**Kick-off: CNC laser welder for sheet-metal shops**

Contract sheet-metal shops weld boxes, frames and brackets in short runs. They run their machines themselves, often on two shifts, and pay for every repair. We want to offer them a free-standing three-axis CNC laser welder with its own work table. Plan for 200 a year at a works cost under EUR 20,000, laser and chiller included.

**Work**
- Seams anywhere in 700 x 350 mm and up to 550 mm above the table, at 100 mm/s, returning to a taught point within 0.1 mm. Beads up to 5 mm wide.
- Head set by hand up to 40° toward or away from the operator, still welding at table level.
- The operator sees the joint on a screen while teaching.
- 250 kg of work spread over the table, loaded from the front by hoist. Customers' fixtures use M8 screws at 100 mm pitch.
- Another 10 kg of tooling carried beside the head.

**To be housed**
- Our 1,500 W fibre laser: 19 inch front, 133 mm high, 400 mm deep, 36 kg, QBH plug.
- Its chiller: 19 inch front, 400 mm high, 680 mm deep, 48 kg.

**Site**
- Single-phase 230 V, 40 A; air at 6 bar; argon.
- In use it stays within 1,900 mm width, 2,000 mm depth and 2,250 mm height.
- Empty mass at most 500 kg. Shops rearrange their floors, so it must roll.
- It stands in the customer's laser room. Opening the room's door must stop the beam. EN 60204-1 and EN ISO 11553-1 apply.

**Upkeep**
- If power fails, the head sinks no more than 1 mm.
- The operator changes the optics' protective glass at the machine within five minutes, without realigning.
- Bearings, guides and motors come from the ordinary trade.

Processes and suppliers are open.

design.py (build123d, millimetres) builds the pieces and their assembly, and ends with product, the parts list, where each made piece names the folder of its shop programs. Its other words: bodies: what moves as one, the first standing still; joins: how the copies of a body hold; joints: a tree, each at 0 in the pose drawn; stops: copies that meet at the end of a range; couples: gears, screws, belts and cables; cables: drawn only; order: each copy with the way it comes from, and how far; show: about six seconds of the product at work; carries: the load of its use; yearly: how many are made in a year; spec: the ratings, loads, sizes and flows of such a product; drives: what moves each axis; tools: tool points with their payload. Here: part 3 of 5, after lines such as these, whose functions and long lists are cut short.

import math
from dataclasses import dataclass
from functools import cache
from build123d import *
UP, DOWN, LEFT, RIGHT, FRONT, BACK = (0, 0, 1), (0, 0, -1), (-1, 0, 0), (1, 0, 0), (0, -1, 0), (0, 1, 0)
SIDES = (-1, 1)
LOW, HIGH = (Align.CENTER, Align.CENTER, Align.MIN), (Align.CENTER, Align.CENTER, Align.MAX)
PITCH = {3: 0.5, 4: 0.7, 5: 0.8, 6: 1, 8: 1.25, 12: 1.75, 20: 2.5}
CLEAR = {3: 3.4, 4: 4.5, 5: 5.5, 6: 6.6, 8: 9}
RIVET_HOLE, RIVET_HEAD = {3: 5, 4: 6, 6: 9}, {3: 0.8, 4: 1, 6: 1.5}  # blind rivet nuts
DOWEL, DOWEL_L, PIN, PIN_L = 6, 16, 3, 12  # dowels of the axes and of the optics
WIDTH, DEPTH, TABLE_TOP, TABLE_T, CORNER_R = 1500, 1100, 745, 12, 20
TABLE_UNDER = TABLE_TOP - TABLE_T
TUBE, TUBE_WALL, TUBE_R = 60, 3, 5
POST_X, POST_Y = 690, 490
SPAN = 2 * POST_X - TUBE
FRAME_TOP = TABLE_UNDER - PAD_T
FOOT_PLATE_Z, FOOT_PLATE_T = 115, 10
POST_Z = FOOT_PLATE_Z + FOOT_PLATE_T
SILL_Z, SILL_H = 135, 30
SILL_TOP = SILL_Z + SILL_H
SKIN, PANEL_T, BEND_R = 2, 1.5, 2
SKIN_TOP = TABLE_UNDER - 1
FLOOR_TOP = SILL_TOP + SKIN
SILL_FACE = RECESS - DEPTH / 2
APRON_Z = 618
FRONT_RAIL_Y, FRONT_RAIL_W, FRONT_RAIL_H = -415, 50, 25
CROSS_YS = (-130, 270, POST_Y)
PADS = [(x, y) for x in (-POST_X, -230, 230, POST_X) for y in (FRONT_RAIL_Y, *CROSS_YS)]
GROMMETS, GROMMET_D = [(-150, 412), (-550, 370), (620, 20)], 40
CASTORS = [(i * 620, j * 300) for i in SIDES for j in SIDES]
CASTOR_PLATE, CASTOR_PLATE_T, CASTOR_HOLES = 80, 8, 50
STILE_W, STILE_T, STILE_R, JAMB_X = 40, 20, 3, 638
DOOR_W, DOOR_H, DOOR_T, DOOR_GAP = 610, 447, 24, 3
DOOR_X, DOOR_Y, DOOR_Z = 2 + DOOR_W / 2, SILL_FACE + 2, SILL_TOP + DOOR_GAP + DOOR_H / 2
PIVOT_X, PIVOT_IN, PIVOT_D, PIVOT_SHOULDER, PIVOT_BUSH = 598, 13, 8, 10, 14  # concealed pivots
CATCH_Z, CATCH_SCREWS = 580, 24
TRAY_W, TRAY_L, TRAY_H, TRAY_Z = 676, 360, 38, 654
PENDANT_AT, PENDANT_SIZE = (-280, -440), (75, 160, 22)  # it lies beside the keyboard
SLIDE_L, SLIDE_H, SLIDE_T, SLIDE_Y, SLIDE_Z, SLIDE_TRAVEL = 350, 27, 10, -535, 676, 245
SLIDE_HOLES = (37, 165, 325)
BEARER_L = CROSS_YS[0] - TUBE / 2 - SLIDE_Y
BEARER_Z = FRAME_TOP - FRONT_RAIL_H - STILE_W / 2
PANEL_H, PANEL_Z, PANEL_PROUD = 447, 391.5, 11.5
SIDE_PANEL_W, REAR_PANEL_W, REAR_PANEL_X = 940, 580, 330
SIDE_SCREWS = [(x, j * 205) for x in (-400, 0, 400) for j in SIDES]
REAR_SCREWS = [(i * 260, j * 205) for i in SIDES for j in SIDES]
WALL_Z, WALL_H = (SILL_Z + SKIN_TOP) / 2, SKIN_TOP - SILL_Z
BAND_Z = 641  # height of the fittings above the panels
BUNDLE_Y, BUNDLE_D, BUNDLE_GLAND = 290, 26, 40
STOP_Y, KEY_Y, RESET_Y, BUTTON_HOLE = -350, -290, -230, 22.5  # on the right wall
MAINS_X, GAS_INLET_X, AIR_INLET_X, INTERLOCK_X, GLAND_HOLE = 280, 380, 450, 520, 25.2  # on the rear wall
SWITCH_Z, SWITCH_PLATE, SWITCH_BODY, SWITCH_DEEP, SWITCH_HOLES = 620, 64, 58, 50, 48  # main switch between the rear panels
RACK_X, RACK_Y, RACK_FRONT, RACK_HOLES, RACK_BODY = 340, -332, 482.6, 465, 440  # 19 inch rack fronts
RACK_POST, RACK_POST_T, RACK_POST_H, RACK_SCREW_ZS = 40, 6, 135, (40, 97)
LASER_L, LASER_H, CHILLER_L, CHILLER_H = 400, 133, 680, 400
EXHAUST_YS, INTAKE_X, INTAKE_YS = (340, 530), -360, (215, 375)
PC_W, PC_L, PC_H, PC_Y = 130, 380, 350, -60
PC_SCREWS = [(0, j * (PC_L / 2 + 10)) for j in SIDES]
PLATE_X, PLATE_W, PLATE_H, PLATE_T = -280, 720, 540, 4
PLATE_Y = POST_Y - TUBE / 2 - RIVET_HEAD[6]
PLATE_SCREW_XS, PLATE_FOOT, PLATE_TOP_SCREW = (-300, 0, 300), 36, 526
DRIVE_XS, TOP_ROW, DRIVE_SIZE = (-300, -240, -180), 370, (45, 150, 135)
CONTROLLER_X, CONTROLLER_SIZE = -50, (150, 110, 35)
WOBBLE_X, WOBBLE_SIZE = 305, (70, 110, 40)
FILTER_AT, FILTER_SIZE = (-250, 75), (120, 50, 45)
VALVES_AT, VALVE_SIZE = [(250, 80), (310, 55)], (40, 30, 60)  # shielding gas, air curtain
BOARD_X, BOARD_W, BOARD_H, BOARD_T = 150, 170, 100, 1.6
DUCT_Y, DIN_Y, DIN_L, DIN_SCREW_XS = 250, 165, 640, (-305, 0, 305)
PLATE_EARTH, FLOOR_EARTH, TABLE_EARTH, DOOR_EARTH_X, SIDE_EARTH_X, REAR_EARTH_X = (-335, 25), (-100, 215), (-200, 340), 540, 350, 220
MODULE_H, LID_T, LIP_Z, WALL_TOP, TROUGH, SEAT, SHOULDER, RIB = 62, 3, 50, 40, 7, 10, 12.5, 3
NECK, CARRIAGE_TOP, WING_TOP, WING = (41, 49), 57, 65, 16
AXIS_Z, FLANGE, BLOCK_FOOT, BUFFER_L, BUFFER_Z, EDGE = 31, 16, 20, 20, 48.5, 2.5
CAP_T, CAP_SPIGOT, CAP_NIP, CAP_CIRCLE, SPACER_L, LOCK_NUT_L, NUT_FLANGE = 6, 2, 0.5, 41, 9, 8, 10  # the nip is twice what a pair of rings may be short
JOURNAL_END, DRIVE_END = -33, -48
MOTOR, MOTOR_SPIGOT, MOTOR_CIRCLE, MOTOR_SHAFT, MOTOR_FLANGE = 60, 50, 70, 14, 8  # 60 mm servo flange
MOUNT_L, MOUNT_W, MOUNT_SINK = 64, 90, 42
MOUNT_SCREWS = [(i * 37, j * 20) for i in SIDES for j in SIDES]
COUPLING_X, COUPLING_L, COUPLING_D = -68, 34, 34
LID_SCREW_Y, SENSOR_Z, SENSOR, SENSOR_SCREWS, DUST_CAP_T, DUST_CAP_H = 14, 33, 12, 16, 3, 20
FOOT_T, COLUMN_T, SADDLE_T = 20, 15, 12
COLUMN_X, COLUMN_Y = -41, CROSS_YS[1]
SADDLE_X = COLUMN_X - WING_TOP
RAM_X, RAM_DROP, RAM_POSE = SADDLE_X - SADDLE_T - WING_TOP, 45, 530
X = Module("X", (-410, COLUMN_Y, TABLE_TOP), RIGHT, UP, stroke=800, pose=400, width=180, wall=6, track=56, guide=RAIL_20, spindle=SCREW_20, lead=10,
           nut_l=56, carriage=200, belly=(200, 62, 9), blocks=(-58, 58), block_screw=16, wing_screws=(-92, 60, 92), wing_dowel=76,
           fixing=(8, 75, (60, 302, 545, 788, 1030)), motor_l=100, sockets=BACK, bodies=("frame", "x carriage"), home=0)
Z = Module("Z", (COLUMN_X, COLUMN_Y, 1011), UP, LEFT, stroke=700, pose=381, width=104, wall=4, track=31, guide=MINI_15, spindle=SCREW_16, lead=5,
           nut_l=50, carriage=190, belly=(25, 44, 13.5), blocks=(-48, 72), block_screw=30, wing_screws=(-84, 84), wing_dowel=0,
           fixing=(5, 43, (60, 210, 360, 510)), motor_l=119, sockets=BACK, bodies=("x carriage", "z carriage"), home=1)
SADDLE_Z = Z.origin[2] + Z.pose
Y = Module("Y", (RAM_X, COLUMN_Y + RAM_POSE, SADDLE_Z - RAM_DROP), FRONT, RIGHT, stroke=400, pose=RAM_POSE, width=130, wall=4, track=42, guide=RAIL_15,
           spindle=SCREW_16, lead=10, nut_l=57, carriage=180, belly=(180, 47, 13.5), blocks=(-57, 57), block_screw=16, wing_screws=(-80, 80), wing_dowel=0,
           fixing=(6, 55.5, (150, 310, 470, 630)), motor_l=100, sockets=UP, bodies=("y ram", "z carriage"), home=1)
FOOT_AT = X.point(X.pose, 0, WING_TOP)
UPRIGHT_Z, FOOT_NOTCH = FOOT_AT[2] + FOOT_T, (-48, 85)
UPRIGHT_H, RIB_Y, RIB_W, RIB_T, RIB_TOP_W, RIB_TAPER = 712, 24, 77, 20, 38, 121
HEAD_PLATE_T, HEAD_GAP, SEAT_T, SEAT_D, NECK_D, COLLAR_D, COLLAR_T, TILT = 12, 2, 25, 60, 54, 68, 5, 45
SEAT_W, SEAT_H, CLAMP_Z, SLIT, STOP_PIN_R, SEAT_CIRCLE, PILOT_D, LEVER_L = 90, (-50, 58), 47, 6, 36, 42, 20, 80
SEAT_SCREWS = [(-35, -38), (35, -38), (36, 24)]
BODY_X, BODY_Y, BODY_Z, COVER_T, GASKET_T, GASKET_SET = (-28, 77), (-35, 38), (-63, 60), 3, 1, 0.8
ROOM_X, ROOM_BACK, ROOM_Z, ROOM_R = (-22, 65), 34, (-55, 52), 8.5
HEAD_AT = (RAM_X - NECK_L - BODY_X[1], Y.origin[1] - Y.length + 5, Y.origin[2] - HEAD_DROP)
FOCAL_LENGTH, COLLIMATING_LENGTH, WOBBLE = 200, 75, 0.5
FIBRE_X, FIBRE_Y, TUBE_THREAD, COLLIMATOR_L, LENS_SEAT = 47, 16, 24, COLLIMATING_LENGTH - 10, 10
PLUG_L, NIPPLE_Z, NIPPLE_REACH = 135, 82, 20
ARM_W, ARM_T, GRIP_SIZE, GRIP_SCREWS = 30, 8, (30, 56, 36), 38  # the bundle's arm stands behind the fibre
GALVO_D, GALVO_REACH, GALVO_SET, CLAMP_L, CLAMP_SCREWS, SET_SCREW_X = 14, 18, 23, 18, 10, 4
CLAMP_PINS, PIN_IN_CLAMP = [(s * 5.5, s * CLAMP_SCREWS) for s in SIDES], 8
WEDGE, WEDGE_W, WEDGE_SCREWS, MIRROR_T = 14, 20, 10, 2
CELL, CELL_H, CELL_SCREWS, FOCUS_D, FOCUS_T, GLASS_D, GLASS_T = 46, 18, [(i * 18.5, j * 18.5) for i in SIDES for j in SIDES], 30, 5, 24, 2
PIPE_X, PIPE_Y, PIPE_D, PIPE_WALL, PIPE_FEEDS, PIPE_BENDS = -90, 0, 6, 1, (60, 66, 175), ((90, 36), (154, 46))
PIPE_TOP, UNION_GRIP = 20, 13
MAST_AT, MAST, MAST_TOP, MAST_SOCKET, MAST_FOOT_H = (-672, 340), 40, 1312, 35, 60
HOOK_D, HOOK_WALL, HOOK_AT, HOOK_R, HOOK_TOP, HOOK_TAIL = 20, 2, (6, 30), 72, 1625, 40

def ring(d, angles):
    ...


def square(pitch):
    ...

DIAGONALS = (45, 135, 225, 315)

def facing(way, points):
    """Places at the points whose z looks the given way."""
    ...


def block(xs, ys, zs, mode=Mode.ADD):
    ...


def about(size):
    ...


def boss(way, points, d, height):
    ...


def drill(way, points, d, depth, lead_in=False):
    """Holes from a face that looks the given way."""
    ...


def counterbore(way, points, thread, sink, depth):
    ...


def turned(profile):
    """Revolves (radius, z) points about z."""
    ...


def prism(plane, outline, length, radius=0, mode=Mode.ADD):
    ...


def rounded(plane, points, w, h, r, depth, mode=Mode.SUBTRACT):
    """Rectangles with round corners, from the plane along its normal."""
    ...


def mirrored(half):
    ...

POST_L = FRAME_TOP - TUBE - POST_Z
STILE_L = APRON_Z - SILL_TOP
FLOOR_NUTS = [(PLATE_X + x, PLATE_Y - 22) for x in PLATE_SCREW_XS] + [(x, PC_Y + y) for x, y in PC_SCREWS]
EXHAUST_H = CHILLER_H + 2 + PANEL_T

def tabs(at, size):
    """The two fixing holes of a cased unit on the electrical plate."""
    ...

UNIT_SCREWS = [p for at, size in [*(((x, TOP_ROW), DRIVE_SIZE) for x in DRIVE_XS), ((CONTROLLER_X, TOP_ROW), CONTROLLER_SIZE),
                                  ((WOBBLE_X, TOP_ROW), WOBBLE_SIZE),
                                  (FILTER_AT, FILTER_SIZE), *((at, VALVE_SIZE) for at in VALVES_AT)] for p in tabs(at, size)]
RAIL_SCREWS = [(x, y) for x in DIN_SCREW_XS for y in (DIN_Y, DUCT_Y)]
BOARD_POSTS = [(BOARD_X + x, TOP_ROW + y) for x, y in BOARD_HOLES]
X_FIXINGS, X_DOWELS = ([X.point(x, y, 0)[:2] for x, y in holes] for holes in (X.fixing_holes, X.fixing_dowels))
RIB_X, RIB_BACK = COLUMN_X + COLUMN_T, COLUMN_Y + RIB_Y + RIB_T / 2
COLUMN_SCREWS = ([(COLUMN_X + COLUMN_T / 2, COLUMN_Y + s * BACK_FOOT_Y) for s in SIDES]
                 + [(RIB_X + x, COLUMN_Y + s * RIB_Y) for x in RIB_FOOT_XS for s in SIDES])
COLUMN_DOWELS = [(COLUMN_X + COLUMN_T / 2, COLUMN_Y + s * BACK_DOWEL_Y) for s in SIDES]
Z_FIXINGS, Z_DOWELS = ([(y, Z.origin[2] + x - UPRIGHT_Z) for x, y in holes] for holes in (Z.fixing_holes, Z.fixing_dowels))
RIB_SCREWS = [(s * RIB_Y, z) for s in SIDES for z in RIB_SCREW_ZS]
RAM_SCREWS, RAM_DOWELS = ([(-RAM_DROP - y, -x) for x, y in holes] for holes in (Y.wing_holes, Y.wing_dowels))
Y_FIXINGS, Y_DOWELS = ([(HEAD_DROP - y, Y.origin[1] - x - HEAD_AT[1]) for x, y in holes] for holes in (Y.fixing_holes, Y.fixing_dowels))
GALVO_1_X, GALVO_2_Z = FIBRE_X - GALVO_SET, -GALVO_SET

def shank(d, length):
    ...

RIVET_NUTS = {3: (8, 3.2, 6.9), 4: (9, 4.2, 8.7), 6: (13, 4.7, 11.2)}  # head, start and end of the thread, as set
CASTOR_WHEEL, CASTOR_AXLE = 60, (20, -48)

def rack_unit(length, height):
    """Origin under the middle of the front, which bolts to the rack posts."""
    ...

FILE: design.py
LASER_PORTS = dict(fibre=(-140, 70), water_in=(60, 40), water_out=(100, 40), mains=(170, 90), control=(0, 95))
CHILLER_PORTS = dict(laser_out=(-170, 200), laser_in=(-170, 240), head_out=(-170, 280), head_in=(-170, 320), mains=(-120, 360), alarm=(-85, 380))


def make_laser():
    with BuildPart() as laser:
        rack_unit(LASER_L, LASER_H)
        boss(BACK, [(x, LASER_L, z) for x, z in LASER_PORTS.values()], 22, 15)
        boss(FRONT, [(x, -3, 66) for x in (-40, 0, 40)], 12, 2)  # lamps
    return laser.part


def make_chiller():
    with BuildPart() as chiller:
        rack_unit(CHILLER_L, CHILLER_H)
        boss(FRONT, [(x, -3, z) for x, z in CHILLER_PORTS.values()], 20, 12)
        boss(FRONT, [(130, -3, 330)], 60, 14)  # filler cap
        block((-50, 50), (-7, -3), (310, 360))  # thermostat
        rounded(Plane.XZ.offset(1), [(20, 50 + 16 * k) for k in range(13)], 280, 8, 3, 2)  # air inlet
    return chiller.part


def make_computer():
    with BuildPart() as case:
        block(about(PC_W), about(PC_L), (0, PC_H))
        block(about(40), about(PC_L + 40), (0, 2))  # fixing strap
        drill(DOWN, [(x, y, 0) for x, y in PC_SCREWS], CLEAR[5], 2)
        rounded(Plane.XZ.offset(PC_L / 2 - 2), [(0, 40 + 14 * k) for k in range(10)], 120, 6, 2, 2)
        block((-60, -15), (PC_L / 2, PC_L / 2 + 4), (120, 300))  # sockets
    return case.part


@cache
def make_cased_unit(size, plugs=2):
    """A drive, controller, filter or valve with two fixing tabs, and plugs on its face."""
    w, h, d = size
    with BuildPart() as unit:
        Box(w, h, d, align=LOW)
        Box(min(w, 40), h + 24, 2, align=LOW)
        drill(DOWN, [(x, y, 0) for x, y in tabs((0, 0), size)], CLEAR[4], 2)
        with Locations((0, 0, d)), GridLocations(1, h / plugs, 1, plugs):
            Box(0.6 * w, 0.5 * h / plugs, 10, align=LOW)
    return unit.part


DIN_H = 7.5
DIN_UNITS = {"Main breaker": (-274, 36, 70), "Branch breaker": (-217, 72, 70), "Contactor": (-155, 45, 85), "Safety relay": (-112, 23, 110),
             "Supply 24 V": (-55, 63, 112),
             "Supply 15 V": (5, 40, 100), "Supply 12 V": (50, 40, 90), "Terminal strip": (170, 150, 45)}  # place, width, depth


def make_din_rail():
    """35 x 7.5 top-hat rail to EN 60715."""
    with BuildPart() as rail:
        prism(Plane.YZ.offset(-DIN_L / 2), mirrored([(13.5, 0), (13.5, DIN_H - 1), (17.5, DIN_H - 1), (17.5, DIN_H), (12.5, DIN_H), (12.5, 1)]), DIN_L)
        drill(DOWN, [(x, 0, 0) for x in DIN_SCREW_XS], CLEAR[4], 1)
    return rail.part


def make_din_unit(width, depth):
    claw = [(17.55, DIN_H), (17.55, DIN_H - 1.05), (17, DIN_H - 1.05), (17.8, 3), (19, 3), (19, DIN_H)]
    with BuildPart() as unit:
        prism(Plane.YZ.offset(-width / 2), mirrored([*claw, (42, DIN_H), (42, depth - 16), (22, depth - 16), (22, depth)]), width)
        count = max(width // 18, 1)
        drill(UP, [((k - (count - 1) / 2) * 18, s * 32, depth - 16) for k in range(count) for s in SIDES], 6.5, 4)  # terminals
    return unit.part


def make_wire_duct():
    with BuildPart() as duct:
        prism(Plane.YZ.offset(-DIN_L / 2), mirrored([(20, 0), (20, 40), (18.5, 40), (18.5, 1.5)]), DIN_L)
        with Locations((0, 0, 10)), GridLocations(30, 1, 21, 1):
            Box(10, 40, 30, align=LOW, mode=Mode.SUBTRACT)
        drill(DOWN, [(x, 0, 0) for x in DIN_SCREW_XS], CLEAR[4], 1.5)
    return duct.part


LUG_T, LUG_L, LUG_BARREL = 1.7, 18, 5.5


@cache
def make_earth_lug():
    with BuildPart() as lug:
        Cylinder(5, LUG_T, align=LOW)
        block((0, 11), about(10), (0, LUG_T))
        boss(RIGHT, [(10, 0, LUG_BARREL / 2 + 0.1)], LUG_BARREL, LUG_L - 10)
        drill(DOWN, [(0, 0, 0)], 6.4, LUG_T)
    return lug.part


def make_keyboard():
    with BuildPart() as keyboard:
        rounded(Plane.XY, [(0, 0)], 440, 135, 6, 15, Mode.ADD)
        with Locations((0, 0, 15)), GridLocations(19, 19, 22, 6):
            Box(16, 16, 6, align=LOW)
    return keyboard.part


def make_pendant():
    w, length, h = PENDANT_SIZE
    with BuildPart() as pendant:
        rounded(Plane.XY, [(0, 0)], w, length, 12, h, Mode.ADD)
        boss(UP, [(0, -40, h)], 58, 12)  # jog wheel
        boss(UP, [(s * 18, 10, h) for s in SIDES], 16, 12)  # axis and step
        boss(UP, [(0, 52, h)], 18, 8)  # emergency stop
        boss(UP, [(0, 52, h + 8)], 32, 8)
    return pendant.part


# ---------------------------------------------------------------- bought: on the table

MONITOR, MONITOR_LIFT, MONITOR_BEZEL = (370, 312), 44, 17
SCREEN, SCREEN_LIFT, SCREEN_BEZEL = (212, 156), 26, 15


def screen_case(size, lift, bezel, depth):
    """The picture side is y = 0."""
    middle = [(0, lift + size[1] / 2)]
    rounded(Plane.XZ.offset(-20), middle, *size, 5, 20, Mode.ADD)
    rounded(Plane.XZ.offset(-depth), middle, size[0] - 100, size[1] - 60, 12, depth - 20, Mode.ADD)
    rounded(Plane.XZ.offset(-4), middle, size[0] - 2 * bezel, size[1] - 2 * bezel, 1, 4)


def make_monitor():
    with BuildPart() as monitor:
        screen_case(MONITOR, MONITOR_LIFT, MONITOR_BEZEL, 45)
        rounded(Plane.XY, [(-20, 35)], 215, 150, 20, 22, Mode.ADD)
        rounded(Plane.XY.offset(22), [(0, 58)], 90, 30, 8, 190, Mode.ADD)
        boss(FRONT, [(x, 0, MONITOR_LIFT + 8) for x in (100, 120, 140, 160)], 8, 1.5)
    return monitor.part


def make_camera_screen():
    with BuildPart() as screen:
        screen_case(SCREEN, SCREEN_LIFT, SCREEN_BEZEL, 33)
        prism(Plane.XZ.offset(-45), mirrored([(72, 0), (70, 5), (20, 14), (16, 22)]), 65)
        block(about(34), (22, 45), (22, 90))
        boss(FRONT, [(15 * k, 0, SCREEN_LIFT + 7) for k in range(-3, 4)], 7, 1.5)
    return screen.part


def make_display(size, lift, bezel):
    with BuildPart() as glass:
        rounded(Plane.XZ.offset(-4), [(0, lift + size[1] / 2)], size[0] - 2 * bezel - 2.4, size[1] - 2 * bezel - 2.4, 1, 2, Mode.ADD)
    return glass.part


def make_lamp_stand():
    with BuildPart() as stand:
        turned([(0, 0), (28, 0), (27, 4), (8, 11), (5, 16), (5, 26), (19, 44), (19, 48), (7, 64), (3.5, 66), (3.5, 80), (0, 80)])
        with Locations((0, 0, 87)):
            Sphere(11)
    return stand.part


def make_sample():
    with BuildPart() as sheet:
        rounded(Plane.XY, [(0, 0)], 190, 240, 2, 2, Mode.ADD)
    return sheet.part


@cache
def make_cable_tie():
    """Runs round the mast and its hook tube."""
    a, r, (x, y) = MAST / 2, HOOK_D / 2, HOOK_AT
    right, left = [math.tan(math.atan2(y - a + 3, x - s * a) - s * math.asin(r / math.hypot(y - a + 3, x - s * a))) for s in (1, -1)]
    apex_x = a * (right + left) / (right - left)
    with BuildPart() as tie:
        with BuildSketch() as inside:
            Polygon((3 - a, -a), (a - 3, -a), (a, 3 - a), (a, a - 3), (apex_x, a - 3 + left * (apex_x + a)), (-a, a - 3), (-a, 3 - a), align=None)
            fillet(inside.vertices().sort_by(Axis.Y)[-1], r)
        extrude(offset(inside.sketch, 0.3, mode=Mode.PRIVATE), 4.6)
        extrude(inside.sketch, 4.6, mode=Mode.SUBTRACT)
        block((a, a + 4), (-14, -6), (0, 4.6))
    return tie.part


# ---------------------------------------------------------------- bought: in and on the head

def make_clamp_knob():
    """A knob with a lever that lifts off its splines, to be set upright once it is tight."""
    with BuildPart() as knob:
        turned([*shank(8, 60), (4, 0), (7, 0), (7, 8), (10, 9), (10, 32), (8, 35), (0, 35)])
        prism(Plane.XZ.offset(-5), [(0, 18), (LEVER_L, 42), (LEVER_L, 50), (0, 32)], 10, 3)
    return knob.part


def make_bundle_clamp():
    # both halves as one, shut on the bundle, which runs along x
    length, w, h = GRIP_SIZE
    with BuildPart() as clamp:
        rounded(Plane.XY, [(0, 0)], length, w, 4, h, Mode.ADD)
        drill(RIGHT, [(length / 2, 0, h / 2)], BUNDLE_D, length)
        counterbore(UP, [(0, s * GRIP_SCREWS / 2, h) for s in SIDES], 6, 4, h)
    return clamp.part


@cache
def make_galvo():
    with BuildPart() as stator:
        turned([(0, -42), (GALVO_D / 2 - 0.01, -42), (GALVO_D / 2 - 0.01, -12), (1.52, -12), (1.52, -18), (3.2, -18), (3.2, -32), (1.52, -32),
                (1.52, -38), (0, -38)])
    return stator.part


@cache
def make_galvo_mirror():
    with BuildPart() as rotor:
        turned([(0, -37), (1.5, -37), (1.5, -31.9), (3, -31.9), (3, -18.1), (1.5, -18.1), (1.5, -8), (0, -8)])
        block((-1.5, 0), about(20), (-9, 7))
    return rotor.part


@cache
def make_optic(d, t, crown=0):
    """A window, or a plano-convex lens whose crown hangs under its seat."""
    with BuildPart() as optic:
        Cylinder(d / 2, t, align=LOW)
        if crown:
            r = ((0.34 * d) ** 2 + crown ** 2) / (2 * crown)
            with BuildPart(mode=Mode.PRIVATE) as cap:
                with Locations((0, 0, r - crown)):
                    Sphere(r, rotation=(90, 0, 0))
                split(bisect_by=Plane.XY, keep=Keep.BOTTOM)
            add(cap.part)
    return optic.part


def make_dichroic():
    with BuildPart() as mirror_glass:
        Box(26, 15, MIRROR_T, align=LOW)
    return mirror_glass.part


def make_fibre_socket():
    """QBH receptacle with its twist collar."""
    with BuildPart() as socket:
        turned([(8, -8), (TUBE_THREAD / 2, -8), (TUBE_THREAD / 2, 0), (18, 0), (18, 12), (16.5, 13), (16.5, 15), (18, 16), (18, 32), (13, 38), (8, 38)])
    return socket.part


def make_fibre_plug():
    with BuildPart() as plug:
        turned([(0, 21), (8, 21), (8, 38), (11, 38), (11, 72), (13, 73), (13, 90), (10, 92), (8, PLUG_L), (0, PLUG_L)])
        boss(BACK, [(0, -NIPPLE_REACH, NIPPLE_Z)], 8, 2 * NIPPLE_REACH)  # cooling water in and out
    return plug.part


CAMERA_H = 62


def make_camera():
    with BuildPart() as camera:
        turned([(0, -8), (TUBE_THREAD / 2, -8), (TUBE_THREAD / 2, 0), (15, 0), (15, 14), (0, 14)])
        rounded(Plane.XY.offset(14), [(0, 0)], 32, 32, 4, CAMERA_H - 14, Mode.ADD)
        boss(UP, [(7, 0, CAMERA_H)], 11, 32)  # video plug
        boss(UP, [(-7, 0, CAMERA_H)], 9, 16)  # supply plug
    return camera.part


def make_head_socket():
    with BuildPart() as socket:
        turned([(0, -4), (6, -4), (6, 0), (8, 0), (8, 3), (6, 3), (6, 12), (7.5, 12), (7.5, 26), (0, 26)])
    return socket.part


def make_crosshair_module():
    with BuildPart() as module:
        Box(50, 36, 14, align=LOW)
    return module.part


@cache
def make_push_in():
    with BuildPart() as fitting:
        turned([(1.2, -4.5), (2.5, -4.5), (2.5, 0), (5, 0), (5, 15), (4, 15), (4, 17), (5.2, 17), (5.2, 18.5), (3, 18.5), (3, 5), (1.2, 5)])
    return fitting.part


def make_gas_union():
    """A collet and a seal at each end; z = 0 is the end of the pipe."""
    half = [(2, 1), (PIPE_D / 2, 1), (PIPE_D / 2, UNION_GRIP + 1), (5.2, UNION_GRIP + 1), (5.2, UNION_GRIP - 0.5), (4, UNION_GRIP - 0.5), (4, UNION_GRIP - 2),
            (6, UNION_GRIP - 2)]
    with BuildPart() as union:
        turned([(r, 1 + z) for r, z in half] + [(r, 1 - z) for r, z in reversed(half)])
    return union.part


# ---------------------------------------------------------------- pieces and where their copies stand

STEEL, SHEET, ALU, PROFILE = "mild steel S235", "steel DC01", "aluminium 6061-T6", "aluminium 6063-T6"
BLUE, YELLOW, ORANGE, GREY, BLACK, SILVER = "#0a47c9 paint", "#f8b733 paint", "#e08a22 paint", "#46566e anodised", "black plastic", "#d9dee8 anodised"
PIECES, PLACES, BODIES = {}, {}, {"frame": []}


def made(material, finish, threads=None):
    return {"material": material, "finish": finish, **({"threads": threads} if threads else {})}


def bought(name, material=None, finish=None, grams=None, threads=None, **more):
    return {k: v for k, v in dict(bought=name, material=material, finish=finish, grams=grams, threads=threads, **more).items() if v}


def thread(is_male, d, pitch, z0, z1, at=(0, 0)):
    return {"male": is_male, "d": d, "pitch": pitch, "from": [*at, z0], "to": [*at, z1]}


def fit(name, entry, body, places):
    """Lists a piece, or more copies of it, on a body, and gives the copies' names."""
    PIECES.setdefault(name, entry if "bought" in entry else {"folder": name.lower().replace(" ", "_"), **entry})
    start = len(PLACES.setdefault(name, []))
    PLACES[name] += places
    copies = [f"{name}-{k + 1}" for k in range(start, len(PLACES[name]))]
    BODIES.setdefault(body, []).extend(copies)
    return copies


def screws(standard, d, length, body, way, points, frame=Location(), path=None):
    """Screws whose heads look the given way, as a step of the assembly."""
    kind = {"ISO4762": "Cap", "ISO7380": "Button", "ISO10642": "Countersunk", "ISO4026": "Set", "TAPPING": "Tapping"}[standard]
    size = f"{d}x{length}" if standard == "TAPPING" else f"M{d}x{length}"
    places = [frame * at for at in facing(way, points)]
    return put(fit(f"{kind} screw {size}", bought(f"{standard} {size}"), body, places), Plane(places[0]).z_dir, length + 2, path)


def put(copies, way=None, travel=60, path=None):
    move = {"path": path} if path else {"from": [round(v, 4) for v in way], "travel": travel} if way else {}
    return {"put": list(copies), **move}


def group(name, steps, way, travel=60, path=None):
    """What is built aside, and then put in as one."""
    return [{"group": name, "steps": steps}, put([f"@{name}"], way, travel, path)]


def stand(origin, x_dir, z_dir):
    return Plane(origin, x_dir, z_dir).location


def at(points, z):
    return [Pos(x, y, z) for x, y in points]


JOINS = []


def join(how, first, second):
    """Joins copies pair by pair; a single copy is joined to each of the others."""
    count = max(len(first), len(second))
    JOINS.extend([first[k * len(first) // count], second[k * len(second) // count], how] for k in range(count))


# The welded cabinet: MIG on the frame, TIG stitches on the skins, all powder coated afterwards
CORNERS = [(i * POST_X, j * POST_Y) for i in SIDES for j in SIDES]
ACROSS, frame_steel, skin = Rot(0, 0, 90), made(STEEL, BLUE), made(SHEET, BLUE)
SILL_MIDDLE, RAIL_MIDDLE, STILE_MIDDLE = SILL_Z + SILL_H / 2, FRAME_TOP - TUBE / 2, SILL_TOP + STILE_L / 2
foot_plates = fit("Foot plate", frame_steel, "frame", at(CORNERS, FOOT_PLATE_Z))
weld_nuts = fit("Weld nut", bought("hexagon nut M20, 30 x 18, uncoated for welding", STEEL, "steel", threads=[thread(False, 20, 2.5, 0, 18)]), "frame",
                at(CORNERS, POST_Z))
posts = fit("Post", frame_steel, "frame", [stand((x, y, POST_Z + POST_L / 2), UP, BACK) for x, y in CORNERS])
side_sills = fit("Side sill", frame_steel, "frame", [Pos(s * POST_X, 0, SILL_MIDDLE) * ACROSS for s in SIDES])
side_rails = fit("Side rail", frame_steel, "frame", [Pos(s * POST_X, 0, RAIL_MIDDLE) * ACROSS for s in SIDES])
floor_rails = fit("Floor rail", frame_steel, "frame", [Pos(0, y, SILL_MIDDLE) for y in (CASTORS[0][1], CASTORS[1][1], POST_Y)])
sill, header = ([copy] for copy in fit("Door rail", frame_steel, "frame",
                                       [Pos(0, SILL_FACE + TUBE / 2, SILL_MIDDLE), Pos(0, SILL_FACE + TUBE / 2, APRON_Z + SILL_H / 2) * Rot(0, 180, 0)]))
PIVOT_Y = DOOR_Y + PIVOT_IN
bushes = fit("Pivot bush", frame_steel, "frame", [place for way, z in ((UP, SILL_TOP), (DOWN, APRON_Z))
                                                  for place in facing(way, [(s * PIVOT_X, PIVOT_Y, z) for s in SIDES])])
jambs = fit("Jamb", frame_steel, "frame", [stand((s * JAMB_X, SILL_FACE + STILE_T / 2, STILE_MIDDLE), UP, BACK) for s in SIDES])
MULLION_Y = DOOR_Y + DOOR_T + STILE_T / 2
mullion = fit("Mullion", frame_steel, "frame", [stand((0, MULLION_Y, STILE_MIDDLE), UP, BACK)])
cross_rails = fit("Cross rail", frame_steel, "frame", [Pos(0, y, RAIL_MIDDLE) for y in CROSS_YS[:2]])
rear_rail = fit("Rear rail", frame_steel, "frame", [Pos(0, POST_Y, RAIL_MIDDLE)])
front_rail = fit("Front rail", frame_steel, "frame", [Pos(0, FRONT_RAIL_Y, FRAME_TOP - FRONT_RAIL_H / 2)])
SLIDE_X = TRAY_W / 2 + SLIDE_T
bearers = fit("Drawer bearer", frame_steel, "frame",
              [Pos(s * (SLIDE_X + RIVET_HEAD[4] + STILE_T / 2), SLIDE_Y + BEARER_L / 2, BEARER_Z) * ACROSS for s in SIDES])
pads = fit("Table pad", frame_steel, "frame", at(PADS, FRAME_TOP))
castor_plates = fit("Castor plate", frame_steel, "frame", at(CASTORS, SILL_Z - CASTOR_PLATE_T))
floor = fit("Floor", skin, "frame", [Pos(0, 0, SILL_TOP)])
rack_posts = fit("Rack post", frame_steel, "frame", [stand((i * RACK_X + s * (RACK_BODY / 2 + 2), RACK_Y, FLOOR_TOP + RACK_POST_H / 2), (0, 0, s), BACK)
                                                     for i in SIDES for s in SIDES])
exhaust = fit("Exhaust duct", skin, "frame", [stand((RACK_X, sum(EXHAUST_YS) / 2, FLOOR_TOP + EXHAUST_H), way, DOWN) for way in (LEFT, RIGHT)])
legs = fit("Leg", skin, "frame", [stand((s * POST_X, -DEPTH / 2, (POST_Z + SKIN_TOP) / 2), (-s, 0, 0), BACK) for s in SIDES])
apron = fit("Apron", skin, "frame", [stand((0, -DEPTH / 2, SKIN_TOP), RIGHT, BACK)])
walls = fit("Left wall", skin, "frame", [stand((-WIDTH / 2, 0, WALL_Z), FRONT, RIGHT)]) + fit("Right wall", skin, "frame",
    [stand((WIDTH / 2, 0, WALL_Z), BACK, LEFT)])
rear_wall = fit("Rear wall", skin, "frame", [stand((0, DEPTH / 2, WALL_Z), RIGHT, FRONT)])
for a, b in [(foot_plates, weld_nuts), (sill + header, bushes), (floor, exhaust), (exhaust[:1], exhaust[1:]), (foot_plates, posts), (side_sills, posts),
             (side_rails, posts), (floor_rails[:1], side_sills), (floor_rails[1:2], side_sills), (floor_rails[2:], posts[1::2]), (sill, side_sills),
             (sill, jambs + mullion), (header, jambs + mullion), *(([rail], side_rails) for rail in cross_rails + rear_rail + front_rail),
             (front_rail, bearers), (cross_rails[:1], bearers),
             (side_rails, pads[:4] + pads[12:]), ((front_rail + cross_rails + rear_rail) * 2, pads[4:12]), (floor_rails[:2] * 2, castor_plates),
             (floor, side_sills + floor_rails + sill), (floor, rack_posts),
             (foot_plates[::2], legs), (jambs, legs), (apron, legs + header), (legs, walls), (rear_wall, walls)]:
    join("weld", a, b)
ORDER = [put(foot_plates), put(weld_nuts, UP, 20), put(posts, UP, 30), put(side_sills, DOWN, 20, [[0, 0, 100], [800, 0, 0]]), put(floor_rails + sill, UP, 600),
         put(castor_plates, DOWN, 30), put(floor, UP, 600), put(rack_posts + exhaust[:1], UP, 20), put(exhaust[1:], UP, 20), put(bushes[:2], UP, 40),
         put(jambs + mullion, UP, 20),
         put(header, UP, 60), put(bushes[2:], UP, 40), put(side_rails, UP, 20), put(cross_rails + rear_rail + front_rail, UP, 70), put(bearers, FRONT, 400),
         put(pads, UP, 20),
         put(legs, FRONT, 130), put(apron, FRONT, 130), put(walls[:1], LEFT, 60), put(walls[1:], RIGHT, 60), put(rear_wall, BACK, 130)]

header_plugs = fit("Tube plug", bought("ribbed plug for tube 60 x 30", "LDPE", BLACK), "frame",
                   [stand((s * SPAN / 2, SILL_FACE + TUBE / 2, APRON_Z + SILL_H / 2), BACK, (s, 0, 0)) for s in SIDES])
join("press", header_plugs, header)
ORDER += [put([plug], path=[[s * 15, 0, 0], [0, 150, 0], [-s * 200, 0, 0], [0, 0, 200]]) for plug, s in zip(header_plugs, SIDES)]

# Feet and castors; the castors hang clear of the floor and are drawn without their swivel and axle joints
CASTOR_Z = SILL_Z - CASTOR_PLATE_T
castor_places = [Pos(x, y, CASTOR_Z) * Rot(0, 0, 180 * (x > 0)) for x, y in CASTORS]
CASTOR = "low heavy-duty swivel castor, plate 66 x 66, polyurethane wheel 60, 200 kg"
forks = fit("Castor fork", bought(CASTOR, "steel", "zinc steel", 380), "frame", castor_places)
wheels = fit("Castor wheel", bought(CASTOR, "PA6", "dark grey plastic", 110), "frame",
             [p * stand((CASTOR_AXLE[0], 0, CASTOR_AXLE[1]), RIGHT, BACK) for p in castor_places])
feet = fit("Levelling foot", bought("steel levelling foot M20 x 150, base 104, 1500 kg", "steel", "chrome", 1100, [thread(True, 20, 2.5, 46, 185)]), "frame",
           at(CORNERS, 0))
foot_nuts = fit("Foot nut", bought("ISO4035 M20"), "frame", at(CORNERS, FOOT_PLATE_Z - 10))
ORDER += [put(forks + wheels, DOWN, 90),
          screws("ISO7380", 6, 10, "frame", DOWN, [(x + i, y + j, CASTOR_Z - 3) for x, y in CASTORS for i, j in square(CASTOR_HOLES)], path=[[0, 0, -100]])]
for k in range(len(CORNERS)):
    ORDER += group(f"foot {k + 1}", [put([feet[k]]), put([foot_nuts[k]], UP, 90)], DOWN, 80)

# Pressed-in fasteners, switches and glands of the walls
side_points = {s: [(s * (WIDTH / 2 - SKIN), x, PANEL_Z + y) for x, y in SIDE_SCREWS] for s in SIDES}
rear_points = [(s * REAR_PANEL_X + x, DEPTH / 2 - SKIN, PANEL_Z + y) for s in SIDES for x, y in REAR_SCREWS]
for wall, way, points in [(walls[:1], LEFT, side_points[-1]), (walls[1:], RIGHT, side_points[1]), (rear_wall, BACK, rear_points)]:
    standoffs = fit("Panel standoff", bought("STANDOFF M5x12"), "frame", facing(way, points))
    join("press", standoffs, wall)
    ORDER.append(put(standoffs, way, 15))
floor_nuts = fit("Floor nut", bought("CLINCH M5"), "frame", facing(DOWN, [(x, y, SILL_TOP) for x, y in FLOOR_NUTS]))
join("press", floor_nuts, floor)
ORDER.append(put(floor_nuts, DOWN, 40))


def rivet_nuts(d, tubes, way, points):
    """Threads in the wall of a tube, set after coating."""
    _, start, end = RIVET_NUTS[d]
    nuts = fit(f"Rivet nut M{d}", bought(f"blind rivet nut M{d}, flat head, steel", "steel", "zinc steel", threads=[thread(False, d, PITCH[d], -start, -end)]),
               "frame", facing(way, points))
    join("crimp", nuts, tubes)
    return put(nuts, way, 15)


EARTH_LUGS = {}


def earth_lug(name, body, place):
    """Lies on bare metal, masked from the coat; its wire leaves along x."""
    EARTH_LUGS[name] = body, place
    return fit("Earth lug", bought("bare ring terminal 6 mm2, M6", "copper", "tin", 2), body, [place])


def earth_stud(sheet, body, place, t, travel=15):
    """A flush-head stud with one lug and a locking nut; the place lies on the sheet's far face."""
    length, inward = 15 if t > SKIN else 12, Plane(place).z_dir
    stud = fit(f"Earth stud M6x{length}", bought(f"STUD M6x{length}", finish=PIECES[sheet[0].rsplit("-", 1)[0]]["finish"]), body, [place])
    join("press", stud, sheet)
    return [put(stud, -inward, 20), put(earth_lug(sheet[0], body, place * Pos(0, 0, t)), inward, travel),
            put(fit("Earth nut", bought("ISO7040 M6"), body, [place * Pos(0, 0, t + LUG_T)]), inward, travel)]


ORDER += [*earth_stud(floor, "frame", Pos(*FLOOR_EARTH, SILL_TOP), SKIN, 600),
          rivet_nuts(6, rear_rail, FRONT, [(PLATE_X + x, POST_Y - TUBE / 2, FLOOR_TOP + PLATE_TOP_SCREW) for x in PLATE_SCREW_XS]),
          rivet_nuts(3, mullion, LEFT, [(-STILE_W / 2, MULLION_Y, CATCH_Z + s * CATCH_SCREWS / 2) for s in SIDES]),
          *(rivet_nuts(4, [bearer], (-s, 0, 0), [(s * (SLIDE_X + RIVET_HEAD[4]), SLIDE_Y + y, SLIDE_Z) for y in SLIDE_HOLES])
            for bearer, s in zip(bearers, SIDES))]


def panel_unit(name, sold_as, finish, grams, body, way, point, wall=SKIN, d=22, nut_path=None, material="PA6"):
    """A unit that its own nut draws against a panel: two steps."""
    inward = tuple(-v for v in way)
    unit = fit(name, bought(sold_as, material, finish, grams, [thread(True, d, 1, 0, -12)]), body, facing(way, [point]))
    nut = fit(f"Panel nut M{d}", bought(f"panel nut M{d} x 1", "brass", "nickel", threads=[thread(False, d, 1, 0, 4)]), body,
              facing(inward, [Vector(point) + Vector(inward) * wall]))
    return [put(unit, way, 45), put(nut, path=nut_path or [[150 * v for v in inward], [0, 0, 200]])]


ORDER += panel_unit("Emergency stop", "emergency stop button 22 mm, mushroom 40, two NC contacts 24 V 3 A", "red plastic", 70, "frame", RIGHT,
                    (WIDTH / 2, STOP_Y, BAND_Z))
ORDER += panel_unit("Laser key", "key switch 22 mm, 24 V 3 A", "chrome", 70, "frame", RIGHT, (WIDTH / 2, KEY_Y, BAND_Z))
ORDER += panel_unit("Reset button", "push button 22 mm, 24 V 3 A", "green plastic", 45, "frame", RIGHT, (WIDTH / 2, RESET_Y, BAND_Z))
ORDER += panel_unit("Interlock socket", "panel socket 22 mm, four pins 24 V 3 A, for the laser room's door switch", BLACK, 35, "frame", BACK,
                    (INTERLOCK_X, DEPTH / 2, BAND_Z))
SWITCH, switch_place = "rotary cam switch 230 V 40 A, 0-1, 3-pole, shrouded terminals and earth terminal, plate 64 x 64", stand((0, DEPTH / 2, SWITCH_Z), LEFT, BACK)
switch = fit("Main switch", bought(SWITCH, "PA6", BLACK, 170, [thread(False, 4, 0.7, -SKIN, -SKIN - 12, p) for p in square(SWITCH_HOLES)]), "frame",
             [switch_place])
switch_handle = fit("Main switch handle", bought(SWITCH, "ABS", "red plastic", 36), "frame", [switch_place])
GLAND = "cable gland M25 x 1.5, cable 9 to 17 mm, nylon"
gland = fit("Mains gland", bought(GLAND, "PA6", BLACK, 19, [thread(True, 25, 1.5, 0, -9)]), "frame", facing(BACK, [(MAINS_X, DEPTH / 2, BAND_Z)]))
gland_nut = fit("Gland nut", bought(GLAND, "PA6", BLACK, 3, [thread(False, 25, 1.5, 0, 6)]), "frame", facing(FRONT, [(MAINS_X, DEPTH / 2 - SKIN, BAND_Z)]))
ORDER += [put(switch, path=[[0, -130, 0], [0, 0, 250]]), put(switch_handle, BACK, 15),
          screws("ISO7380", 4, 16, "frame", UP, [(x, y, 6) for x, y in square(SWITCH_HOLES)], switch_place),
          put(gland, BACK, 20), put(gland_nut, path=[[0, -150, 0], [0, 0, 200]])]
for x in (GAS_INLET_X, AIR_INLET_X):
    ORDER += panel_unit("Gas inlet", "bulkhead push-in union M22 for 6 or 8 mm tube", "nickel", 60, "frame", BACK, (x, DEPTH / 2, BAND_Z), material="brass")
SPLIT_GLAND = "split cable gland M40 x 1.5, clamps 19 to 28 mm, nylon"
bundle_gland = fit("Bundle gland", bought(SPLIT_GLAND, "PA6", BLACK, 45, [thread(True, BUNDLE_GLAND, 1.5, 0, -10)]), "frame",
                   [stand((-WIDTH / 2, BUNDLE_Y, BAND_Z), BACK, LEFT)])
bundle_nut = fit("Bundle gland nut", bought(SPLIT_GLAND, "PA6", BLACK, 7, [thread(False, BUNDLE_GLAND, 1.5, 0, 7)]), "frame",
                 [stand((SKIN - WIDTH / 2, BUNDLE_Y, BAND_Z), BACK, RIGHT)])
ORDER += [put(bundle_gland, LEFT, 20), put(bundle_nut, path=[[12, 0, 0], [0, 0, -60], [150, 0, 0], [0, -150, 0], [0, 0, 260]])]

# The electrical plate, wired on the bench
PLATE = stand((PLATE_X, PLATE_Y, FLOOR_TOP), RIGHT, FRONT)


def on_plate(points, z=0):
    return [PLATE * Pos(x, y, PLATE_T + z) for x, y in points]


plate = fit("Electrical plate", made(STEEL, "zinc steel"), "frame", [PLATE])
board_posts = fit("Board standoff", bought("STANDOFF M3x12"), "frame", on_plate(BOARD_POSTS, -PLATE_T))
join("press", board_posts, plate)
BOARD_Z = 12 - PLATE_T
board = fit("Interface board", made("FR4", "green plastic"), "frame", on_plate([(BOARD_X, TOP_ROW)], BOARD_Z))
units = [*fit("Servo drive", bought("AC servo drive 230 V 400 W, 2.8 A rated, 10 A peak, with safe torque off", "aluminium", "dark grey plastic", 900), "frame",
              on_plate([(x, TOP_ROW) for x in DRIVE_XS])),
         *fit("Motion controller", bought("four-axis motion controller 24 V 8 W, step and direction, 0-10 V power output", "steel", "black paint", 550),
              "frame", on_plate([(CONTROLLER_X, TOP_ROW)])),
         *fit("Wobble controller", bought("two-channel galvanometer driver 15 V 30 W", "aluminium", "black paint", 350), "frame",
              on_plate([(WOBBLE_X, TOP_ROW)])),
         *fit("Mains filter", bought("mains interference filter 230 V 40 A", "steel", "zinc steel", 600), "frame", on_plate([FILTER_AT])),
         *fit("Gas valve", bought("solenoid gas valve with regulator 24 V 5 W", "brass", "nickel", 300), "frame", on_plate(VALVES_AT))]
din_rail = fit("DIN rail", bought("top-hat rail 35 x 7.5, 640 long", "steel", "zinc steel", 210), "frame", on_plate([(0, DIN_Y)]))
duct = fit("Wire duct", bought("slotted wiring duct 40 x 40, 640 long", "PVC", "grey plastic", 140), "frame", on_plate([(0, DUCT_Y)]))
DIN_SOLD_AS = {"Main breaker": ("residual-current circuit breaker with overload trip, two poles 230 V C40, 30 mA type F", 240),
               "Branch breaker": ("four circuit breakers 230 V C25, C16, C16 and C6", 440),
               "Contactor": ("contactor 230 V 18 A, coil 24 V 3 W", 480),
               "Safety relay": ("two-channel safety relay 24 V 2 W, manual reset", 190), "Supply 24 V": ("DIN rail power supply 230 V to 24 V 5 A", 600),
               "Supply 15 V": ("DIN rail power supply 230 V to plus and minus 15 V 2 A", 400),
               "Supply 12 V": ("DIN rail power supply 230 V to 12 V 2 A", 200),
               "Terminal strip": ("row of DIN rail terminal blocks 41 A, with earth blocks", 380)}
din_units = [copy for name, (sold_as, grams) in DIN_SOLD_AS.items()
             for copy in fit(name, bought(sold_as, "PA6", "light grey plastic", grams), "frame", on_plate([(DIN_UNITS[name][0], DIN_Y)]))]
join("snap", din_units, din_rail)
ORDER += group("electrics", [
    put(plate), put(board_posts, FRONT, 15), *earth_stud(plate, "frame", PLATE * Pos(*PLATE_EARTH), PLATE_T), put(units + din_rail + duct + board, FRONT, 40),
    screws("ISO7380", 4, 6, "frame", UP, [(x, y, PLATE_T + 2) for x, y in UNIT_SCREWS], PLATE),
    screws("ISO7380", 4, 6, "frame", UP, [(x, y, PLATE_T + (1 if y == DIN_Y else 1.5)) for x, y in RAIL_SCREWS], PLATE),
    screws("ISO7380", 3, 8, "frame", UP, [(x, y, PLATE_T + BOARD_Z + BOARD_T) for x, y in BOARD_POSTS], PLATE), put(din_units, FRONT, 40)], UP,
    path=[[0, -6, 0], [0, 0, 600]])
ORDER += [screws("ISO7380", 5, 10, "frame", UP, [(x, y, FLOOR_TOP + PLATE_T) for x, y in FLOOR_NUTS[:3]], path=[[0, 0, 12], [0, -250, 0], [0, 0, 700]]),
          screws("ISO7380", 6, 20, "frame", UP, [(x, PLATE_TOP_SCREW, PLATE_T) for x in PLATE_SCREW_XS], PLATE)]
computer = fit("Computer", bought("industrial desktop computer 230 V 250 W", "steel", "black paint", 7000), "frame", [Pos(0, PC_Y, FLOOR_TOP)])
ORDER += [put(computer, path=[[-250, 0, 0], [0, -750, 0]]), screws("ISO7380", 5, 10, "frame", UP, [(x, y, FLOOR_TOP + 2) for x, y in FLOOR_NUTS[3:]])]

# Drawer slides and table
SLIDE = "side-mounted keyboard drawer runner 27 x 10 x 350, travel 245, 12 kg, with hold-in detent and releasable pull-out stop"
slide_places = [stand((s * SLIDE_X, SLIDE_Y, SLIDE_Z), BACK, (-s, 0, 0)) for s in SIDES]
slide_outers = fit("Slide cabinet rail", bought(SLIDE, "steel", "zinc steel", 104), "frame", slide_places)
for k, s in enumerate(SIDES):
    ORDER += [put([slide_outers[k]], FRONT, 400), screws("ISO7380", 4, 12, "frame", UP, [(x, 0, 1) for x in SLIDE_HOLES], slide_places[k])]
table = fit("Table", made(ALU, SILVER), "frame", [Pos(0, 0, TABLE_UNDER)])
table_grommets = fit("Grommet", bought("rubber push-in grommet 40, bore 34", "rubber EPDM", "black rubber", 9), "frame", at(GROMMETS, TABLE_TOP))
join("press", table_grommets, table)
table_lug = earth_lug(table[0], "frame", stand((*TABLE_EARTH, TABLE_UNDER), RIGHT, DOWN))
ORDER += [*group("table", [put(table), put(table_lug, DOWN, 10), screws("ISO7380", 6, 12, "frame", DOWN, [(*TABLE_EARTH, TABLE_UNDER - LUG_T)])], UP, 30),
          screws("ISO10642", 8, 20, "frame", UP, [(x, y, TABLE_TOP - 0.1) for x, y in PADS]), put(table_grommets, UP, 20)]

# The screws of the modules, the head and the door pivots are set with medium threadlocker, which no join says
# Z homes first and upward, then Y with the ram drawn back, then X
# The last 85 mm of Z serve the tilted head: a soft limit, set with the tilt, keeps the nozzle off the table and what stands on it; no range says so
JOINTS, STOPS, COUPLES, DRIVES = [], [], [], []
MOTOR_RATED, MOTOR_PEAK, EFFICIENCY = 1.27, 3.8, 0.88
AXIS_DOWEL, OPTICS_PIN = bought(f"ISO2338 {DOWEL}x{DOWEL_L}"), bought(f"ISO2338 {PIN}x{PIN_L}")


def module(m):
    """Lists the pieces, joints and drive of one linear module, and gives the steps that build it."""
    n, g, s, frame, (fixed, slide) = m.name, m.guide, m.spindle, m.frame, m.bodies
    axis, rotor = n.lower(), f"{n.lower()} screw"
    up, ahead, behind, side = m.way(UP), m.way(RIGHT), m.way(LEFT), m.way(BACK)
    alu, nut_x, motor_x, cap_x = made(ALU, SILVER), m.pose - m.carriage / 2, -FLANGE - MOUNT_L, CAP_SPIGOT - FLANGE

    def on_axis(x, way=RIGHT, x_dir=DOWN):
        return frame * stand((x, 0, AXIS_Z), x_dir, way)

    def bearing(name, sold_as, xs):
        inner = fit(f"Bearing {name} inner ring", bought(sold_as, "bearing steel", "steel", 8), rotor, [on_axis(x) for x in xs])
        outer = fit(f"Bearing {name} outer ring", bought(sold_as, "bearing steel", "steel", 16), fixed, [on_axis(x) for x in xs])
        return inner, outer

    guide = f"profile rail and carriage {g.name}, {m.rail_l} long"
    spindle = f"ball screw and nut {s.d} x {m.lead}, thread {m.length - m.thrust_x} long, C5"
    servo = f"AC servo motor 230 V 400 W, 1.27 Nm, 3000 rpm, 60 flange, 17-bit encoder{', 24 V spring brake' * (m is Z)}"
    housing = fit(f"{n} housing", made(PROFILE, SILVER), fixed, [frame])
    rails = fit(f"{n} rail", bought(guide, "bearing steel", "ground steel", round(g.grams_per_m * m.rail_l / 1000)), fixed,
                [frame * Pos(m.length / 2, j * m.track, SEAT) for j in SIDES])
    block_threads = [thread(False, g.screw, PITCH[g.screw], g.total, g.total - g.deep, (i * g.holes[0] / 2, j * g.holes[1] / 2)) for i in SIDES for j in SIDES]
    blocks = fit(f"{n} guide block", bought(guide, "bearing steel", "ground steel", g.block_grams, block_threads), slide,
                 [frame * Pos(m.pose + x, j * m.track, SEAT) for x in m.blocks for j in SIDES])
    carriage = fit(f"{n} carriage", alu, slide, [frame * Pos(m.pose, 0, 0)])
    screw = fit(f"{n} ball screw", bought(spindle, "bearing steel", "bright steel", round(0.0057 * s.d ** 2 * m.length),
                                          [thread(True, s.journal, 1, JOURNAL_END - m.thrust_x, JOURNAL_END + 12 - m.thrust_x)]), rotor, [on_axis(m.thrust_x)])
    nut = fit(f"{n} ball nut", bought(spindle, "bearing steel", "grey steel", round(0.3 * s.nut_d ** 2)), slide, [on_axis(nut_x)])
    bearing_block = fit(f"{n} bearing block", alu, fixed, [frame])
    end = fit(f"{n} end block", alu, fixed, [frame * Pos(m.length, 0, 0) * Rot(0, 0, 180)])
    buffer = bought("rubber buffer 10 x 20 with stud M4", "rubber NR", "black rubber", 4, [thread(True, 4, 0.7, 0, -7)])
    buffers = [fit("Buffer", buffer, fixed, [frame * p for p in facing(way, [(x, j * (m.track + 10), BUFFER_Z) for j in SIDES])])
               for x, way in ((BLOCK_FOOT, RIGHT), (m.length - BLOCK_FOOT, LEFT))]
    thrust = bearing(s.fixed.name, f"angular contact ball bearing {s.fixed.name} 2RS, {s.journal} x {s.fixed.outside} x {s.fixed.width}",
                     [m.thrust_x - s.fixed.width, cap_x])
    floating = bearing(s.floating.name, f"BEARING {s.floating.name}", [m.length])
    cap = fit(f"Bearing cap {s.fixed.outside}", alu, fixed, [on_axis(-FLANGE - CAP_NIP, LEFT)])
    spacer = fit(f"Spacer {s.journal}", made("steel C45", "blackened steel"), rotor, [on_axis(cap_x, LEFT)])
    lock_nut = fit(f"Lock nut M{s.journal}",
                   bought(f"bearing lock nut M{s.journal} x 1, self-locking", "steel", "blackened steel", 14, [thread(False, s.journal, 1, 0, LOCK_NUT_L)]),
                   rotor, [on_axis(cap_x - SPACER_L, LEFT)])
    circlip = fit(f"Circlip {s.floating.bore}",
                  bought(f"external circlip DIN 471 for shaft {s.floating.bore}", "spring steel", "blackened steel", flexible=True), rotor,
                  [on_axis(m.length + s.floating.width)])
    dust_cap = fit(f"{n} dust cap", alu, fixed, [on_axis(m.length + FLANGE)])
    coupling = fit(f"Coupling {s.drive}", bought(f"disc coupling with clamp hubs 34 x 34, bores {s.drive} and 14, 6 Nm", "aluminium", "aluminium", 70), rotor,
                   [on_axis(COUPLING_X)])
    mount = fit("Motor mount", alu, fixed, [on_axis(-FLANGE, LEFT, UP)])
    motor = fit(f"{n} motor", bought(servo, "aluminium", "#aab2bf paint", 10 * m.motor_l + 150 * (m is Z)), fixed, [on_axis(motor_x, RIGHT, m.sockets)])
    motor_rotor = fit(f"{n} motor rotor", bought(servo, "steel", "steel", 280), rotor, [on_axis(motor_x, RIGHT, m.sockets)])
    sensors = fit("Axis sensor", bought("inductive proximity sensor 24 V, NPN, normally closed, 4 mm range on all metals", "PBT-GF30", BLACK, 15), fixed,
                  [frame * stand((x, m.width / 2, SENSOR_Z), RIGHT, BACK) for x in m.sensors])
    lid = fit(f"{n} lid", made(PROFILE, SILVER), fixed, [frame])
    dowels = fit("Dowel", AXIS_DOWEL, slide, [frame * Pos(m.pose + x, y, WING_TOP - 10) for x, y in m.wing_dowels])
    base_dowels = fit("Dowel", AXIS_DOWEL, fixed, [frame * p for p in facing(DOWN, [(x, y, DOWEL_L / 2) for x, y in m.fixing_dowels])])
    join("press", dowels, carriage)
    join("press", base_dowels, housing)
    join("press", floating[0], screw)
    join("clamp", coupling, screw + motor_rotor)
    join("snap", circlip, screw)

    on, moves, forward = (slide, fixed, behind) if m is Y else (fixed, slide, ahead)  # the ram's housing is what moves
    JOINTS.append({"name": axis, "type": "slide", "on": on, "moves": moves, "at": m.point(m.pose, m.track, SEAT + g.height / 2), "axis": forward,
                   "range": m.travel})
    JOINTS.append({"name": rotor, "type": "hinge", "on": fixed, "moves": rotor, "at": m.point(0, 0, AXIS_Z), "axis": ahead})
    STOPS.extend({"joint": axis, "at": value, "between": [carriage[0], pair[0]]} for value, pair in zip(m.travel, buffers))
    COUPLES.append({"follows": rotor, "drive": axis, "ratio": -360 / m.lead, "between": screw + nut, "unit": True})
    newtons = 2 * math.pi * EFFICIENCY * 1000 / m.lead
    DRIVES.append({"joint": axis, "by": motor + motor_rotor, "rated": round(MOTOR_RATED * newtons, -1), "peak": round(MOTOR_PEAK * newtons, -1), "speed": 100,
                   "brake": m is Z})

    top, feet_xs = MODULE_H - LID_T, (BLOCK_FOOT / 2, m.length - BLOCK_FOOT / 2)
    return [put(housing), put(base_dowels, m.way(DOWN), 15), put(rails, up, 60),
            screws("ISO4762", g.screw, g.screw_length, fixed, UP,
                   [(m.length / 2 + x, j * m.track, SEAT + g.height - g.sink) for x in m.rail_holes for j in SIDES], frame),
            put(blocks, behind, m.pose + m.carriage), put(carriage, up, 70),
            screws("ISO4762", g.screw, m.block_screw, slide, UP, [(m.pose + x, y, m.block_screw_seat) for x, y in m.block_holes], frame),
            put(screw + nut, behind, m.length + 30),
            screws("ISO4762", s.bolt, 20, slide, LEFT, [(nut_x - NUT_FLANGE, y, AXIS_Z + z) for y, z in m.nut_holes], frame),
            *group(f"{axis} bearing block", [put(bearing_block), put(buffers[0], ahead, 10)], behind, 100),
            *group(f"{axis} end block", [put(end), put(buffers[1], behind, 10)], ahead, 70),
            screws("ISO4762", 6, 25, fixed, UP, [(x, j * m.track, top - 32) for x in feet_xs for j in SIDES], frame),
            *(put(pair, behind, 60) for pair in zip(*thrust)), put(cap, behind, 45),
            screws("ISO4762", 4, 14, fixed, LEFT, [(-FLANGE - CAP_NIP - CAP_T, y, AXIS_Z + z) for y, z in ring(CAP_CIRCLE, DIAGONALS)], frame),
            put(spacer, behind, 45), put(lock_nut, behind, 35), put(floating[0] + floating[1], ahead, 25), put(circlip, ahead, 15), put(dust_cap, ahead, 10),
            screws("ISO7380", 3, 8, fixed, RIGHT, [(m.length + FLANGE + DUST_CAP_T, y, AXIS_Z) for y in m.dust_cap_screws], frame), put(coupling, behind, 20),
            put(mount, behind, 70), screws("ISO4762", 5, 30, fixed, LEFT, [(motor_x + MOUNT_SINK, y, AXIS_Z + z) for y, z in MOUNT_SCREWS], frame),
            put(motor + motor_rotor, behind, 40),
            screws("ISO4762", 5, 16, fixed, LEFT, [(motor_x - MOTOR_FLANGE, y, AXIS_Z + z) for y, z in ring(MOTOR_CIRCLE, DIAGONALS)], frame),
            put(sensors, side, 30), screws("ISO4762", 3, 16, fixed, BACK,
                                           [(x + j * SENSOR_SCREWS / 2, m.width / 2 + SENSOR, SENSOR_Z) for x in m.sensors for j in SIDES], frame),
            put(lid, ahead, m.length + 40), screws("ISO7380", 4, 10, fixed, UP, [(x, j * LID_SCREW_Y, MODULE_H) for x in feet_xs for j in SIDES], frame),
            put(dowels, up, 15)]


# X on the table, Z on the upright that X carries, Y on the saddle that Z carries; two dowels square each joint, one in a hole and one in a slot
ORDER += [*group("x module", module(X), UP, 30),
          screws("ISO4762", 8, 20, "frame", DOWN, [(x, y, TABLE_UNDER) for x, y in X_FIXINGS], path=[[0, 0, -100], [0, -200, 0], [0, 0, -90], [-1500, 0, 0]])]
column_foot = fit("Column foot", made(ALU, SILVER), "x carriage", [Pos(FOOT_AT)])
column_dowels = fit("Dowel", AXIS_DOWEL, "x carriage", at(COLUMN_DOWELS, UPRIGHT_Z - DOWEL_L / 2))
back_plate = fit("Back plate", made(ALU, SILVER), "x carriage", [Pos(COLUMN_X, COLUMN_Y, UPRIGHT_Z)])
ribs = fit("Rib", made(ALU, SILVER), "x carriage", [Pos(RIB_X, COLUMN_Y + s * RIB_Y, UPRIGHT_Z) for s in SIDES])
join("press", column_dowels, back_plate)
ORDER += group("upright", [put(back_plate), put(column_dowels, DOWN, 15), put(ribs, RIGHT, 20),
                           screws("ISO4762", 6, 20, "x carriage", LEFT, [(COLUMN_X + 7, COLUMN_Y + y, UPRIGHT_Z + z) for y, z in RIB_SCREWS]),
                           put(column_foot, DOWN, 20),
                           screws("ISO4762", 6, 20, "x carriage", DOWN, [(x, y, FOOT_AT[2] + 7) for x, y in COLUMN_SCREWS])], UP, 30)
ORDER.append(screws("ISO4762", 6, 25, "x carriage", UP, [(x, y, FOOT_T - 7) for x, y in X.wing_holes], Pos(FOOT_AT)))
ORDER += [*group("z module", module(Z), LEFT, 120),
          screws("ISO4762", 5, 25, "x carriage", RIGHT, [(RIB_X, COLUMN_Y + y, UPRIGHT_Z + z) for y, z in Z_FIXINGS])]
SADDLE = stand((SADDLE_X, COLUMN_Y, SADDLE_Z), UP, LEFT)
saddle = fit("Saddle", made(ALU, SILVER), "z carriage", [SADDLE])
ORDER += [put(saddle, LEFT, 20), screws("ISO4762", 6, 16, "z carriage", UP, [(x, y, SADDLE_T - 6.5) for x, y in Z.wing_holes], SADDLE),
          *group("y module", module(Y), LEFT, 30), screws("ISO4762", 6, 25, "z carriage", DOWN, [(x, y, 0) for x, y in RAM_SCREWS], SADDLE)]

# The tilt seat on the head plate, and that on the ram
HEAD_PLATE, SEAT_PLACE = (stand((RAM_X, *HEAD_AT[1:]), UP, way) for way in (LEFT, RIGHT))
head_plate = fit("Head plate", made(ALU, SILVER), "y ram", [HEAD_PLATE])
fixed_seat = fit("Fixed seat", made(ALU, SILVER), "y ram", [SEAT_PLACE])
rotating_seat = fit("Rotating seat", made("stainless steel 303", "stainless steel"), "head", [SEAT_PLACE])
knob = fit("Clamp knob", bought(f"adjustable clamp lever {LEVER_L} with stud M8 x 60", "steel", "black paint", 110, [thread(True, 8, 1.25, -30, -60)]), "y ram",
           [SEAT_PLACE * stand((CLAMP_Z, SEAT_W / 2, SEAT_T / 2), RIGHT, BACK)])
ORDER += [*group("tilt seat", [put(fixed_seat), put(rotating_seat, LEFT, 45), put(head_plate, LEFT, 25),
                               screws("ISO4762", 6, 16, "y ram", UP, [(z, y, HEAD_PLATE_T - 6.5) for y, z in SEAT_SCREWS], HEAD_PLATE)], LEFT, 40),
          screws("ISO4762", 6, 14, "y ram", UP, [(x, y, HEAD_PLATE_T - 6.5) for x, y in Y_FIXINGS], HEAD_PLATE), put(knob, FRONT, 70)]

# The head, in order of assembly
HEAD = Pos(HEAD_AT)


def head(x, y, z):
    return tuple(round(a + b, 2) for a, b in zip(HEAD_AT, (x, y, z)))


def in_head(name, entry, *points):
    return fit(name, entry, "head", [HEAD * Pos(p) for p in points])


dark, silica = made(ALU, GREY), dict(material="glass", finish="clear")
TOP, CELL_Z = BODY_Z[1], BODY_Z[0] - CELL_H
body = in_head("Head body", made(ALU, GREY, [thread(False, TUBE_THREAD, 1, TOP, ROOM_Z[1], (FIBRE_X, FIBRE_Y))]), (0, 0, 0))
clamp_places = [HEAD * stand((GALVO_1_X, ROOM_BACK, 0), RIGHT, FRONT), HEAD * stand((ROOM_X[1], 0, GALVO_2_Z), UP, LEFT)]
galvo_axes = [(head(FIBRE_X, FIBRE_Y, 0), (0, -1, 1), RIGHT), (head(FIBRE_X, 0, 0), (-1, 1, 0), UP)]
GALVO = "galvanometer servo motor 15 V, body 14 x 30, with coated mirror and position sensor, 0.01 Nm"
arm_place = HEAD * stand((BODY_X[0], PIPE_Y, 0), UP, LEFT)
arm = fit("Pipe arm", made("stainless steel 303", "stainless steel", [thread(True, 8, 1, -5.5, -13.5)]), "head", [arm_place])
arm_nut = fit("Arm nut", bought("ISO4032 M8x1"), "head", facing(RIGHT, [head(ROOM_X[0], PIPE_Y, 0)]))
head_steps = [put(body), put(arm, LEFT, 20), put(arm_nut, path=[[10, 0, 0], [0, -60, 0]])]
for k, (place, (point, normal, axis)) in enumerate(zip(clamp_places, galvo_axes), 1):
    clamp = fit("Galvo clamp", made(ALU, "black anodised"), "head", [place])
    stator = fit("Galvanometer", bought(GALVO, "steel", "steel", 26), "head", [stand(point, normal, axis)])
    rotor = fit("Galvanometer mirror", bought(GALVO, "steel", "chrome", 4), f"mirror {k}", [stand(point, normal, axis)])
    JOINTS.append({"name": f"wobble {k}", "type": "hinge", "on": "head", "moves": f"mirror {k}", "at": point, "axis": axis, "range": [-WOBBLE, WOBBLE]})
    DRIVES.append({"joint": f"wobble {k}", "by": stator + rotor, "rated": 0.01, "peak": 0.03, "speed": 940, "brake": False})
    pins = fit("Optics pin", OPTICS_PIN, "head", [place * p for p in facing(DOWN, [(x, y, PIN_IN_CLAMP) for x, y in CLAMP_PINS])])
    join("press", pins, clamp)
    inward = Plane(place).z_dir
    head_steps += group(f"galvanometer {k}",
                        [put(clamp), put(pins, -inward, 10), put(stator + rotor, axis, 45),
                         screws("ISO4026", 3, 6, "head", FRONT, [(SET_SCREW_X, -GALVO_D / 2 - 6, GALVO_REACH)], place)], None,
                        path=[[round(4.5 * v, 1) for v in inward], [0, -80, 0]])
head_steps += [screws("ISO7380", 3, 10, "head", BACK, [head(GALVO_1_X, BODY_Y[1], s * CLAMP_SCREWS) for s in SIDES]),
               screws("ISO4762", 3, 12, "head", RIGHT, [head(BODY_X[1] - 6, s * CLAMP_SCREWS, GALVO_2_Z) for s in SIDES])]
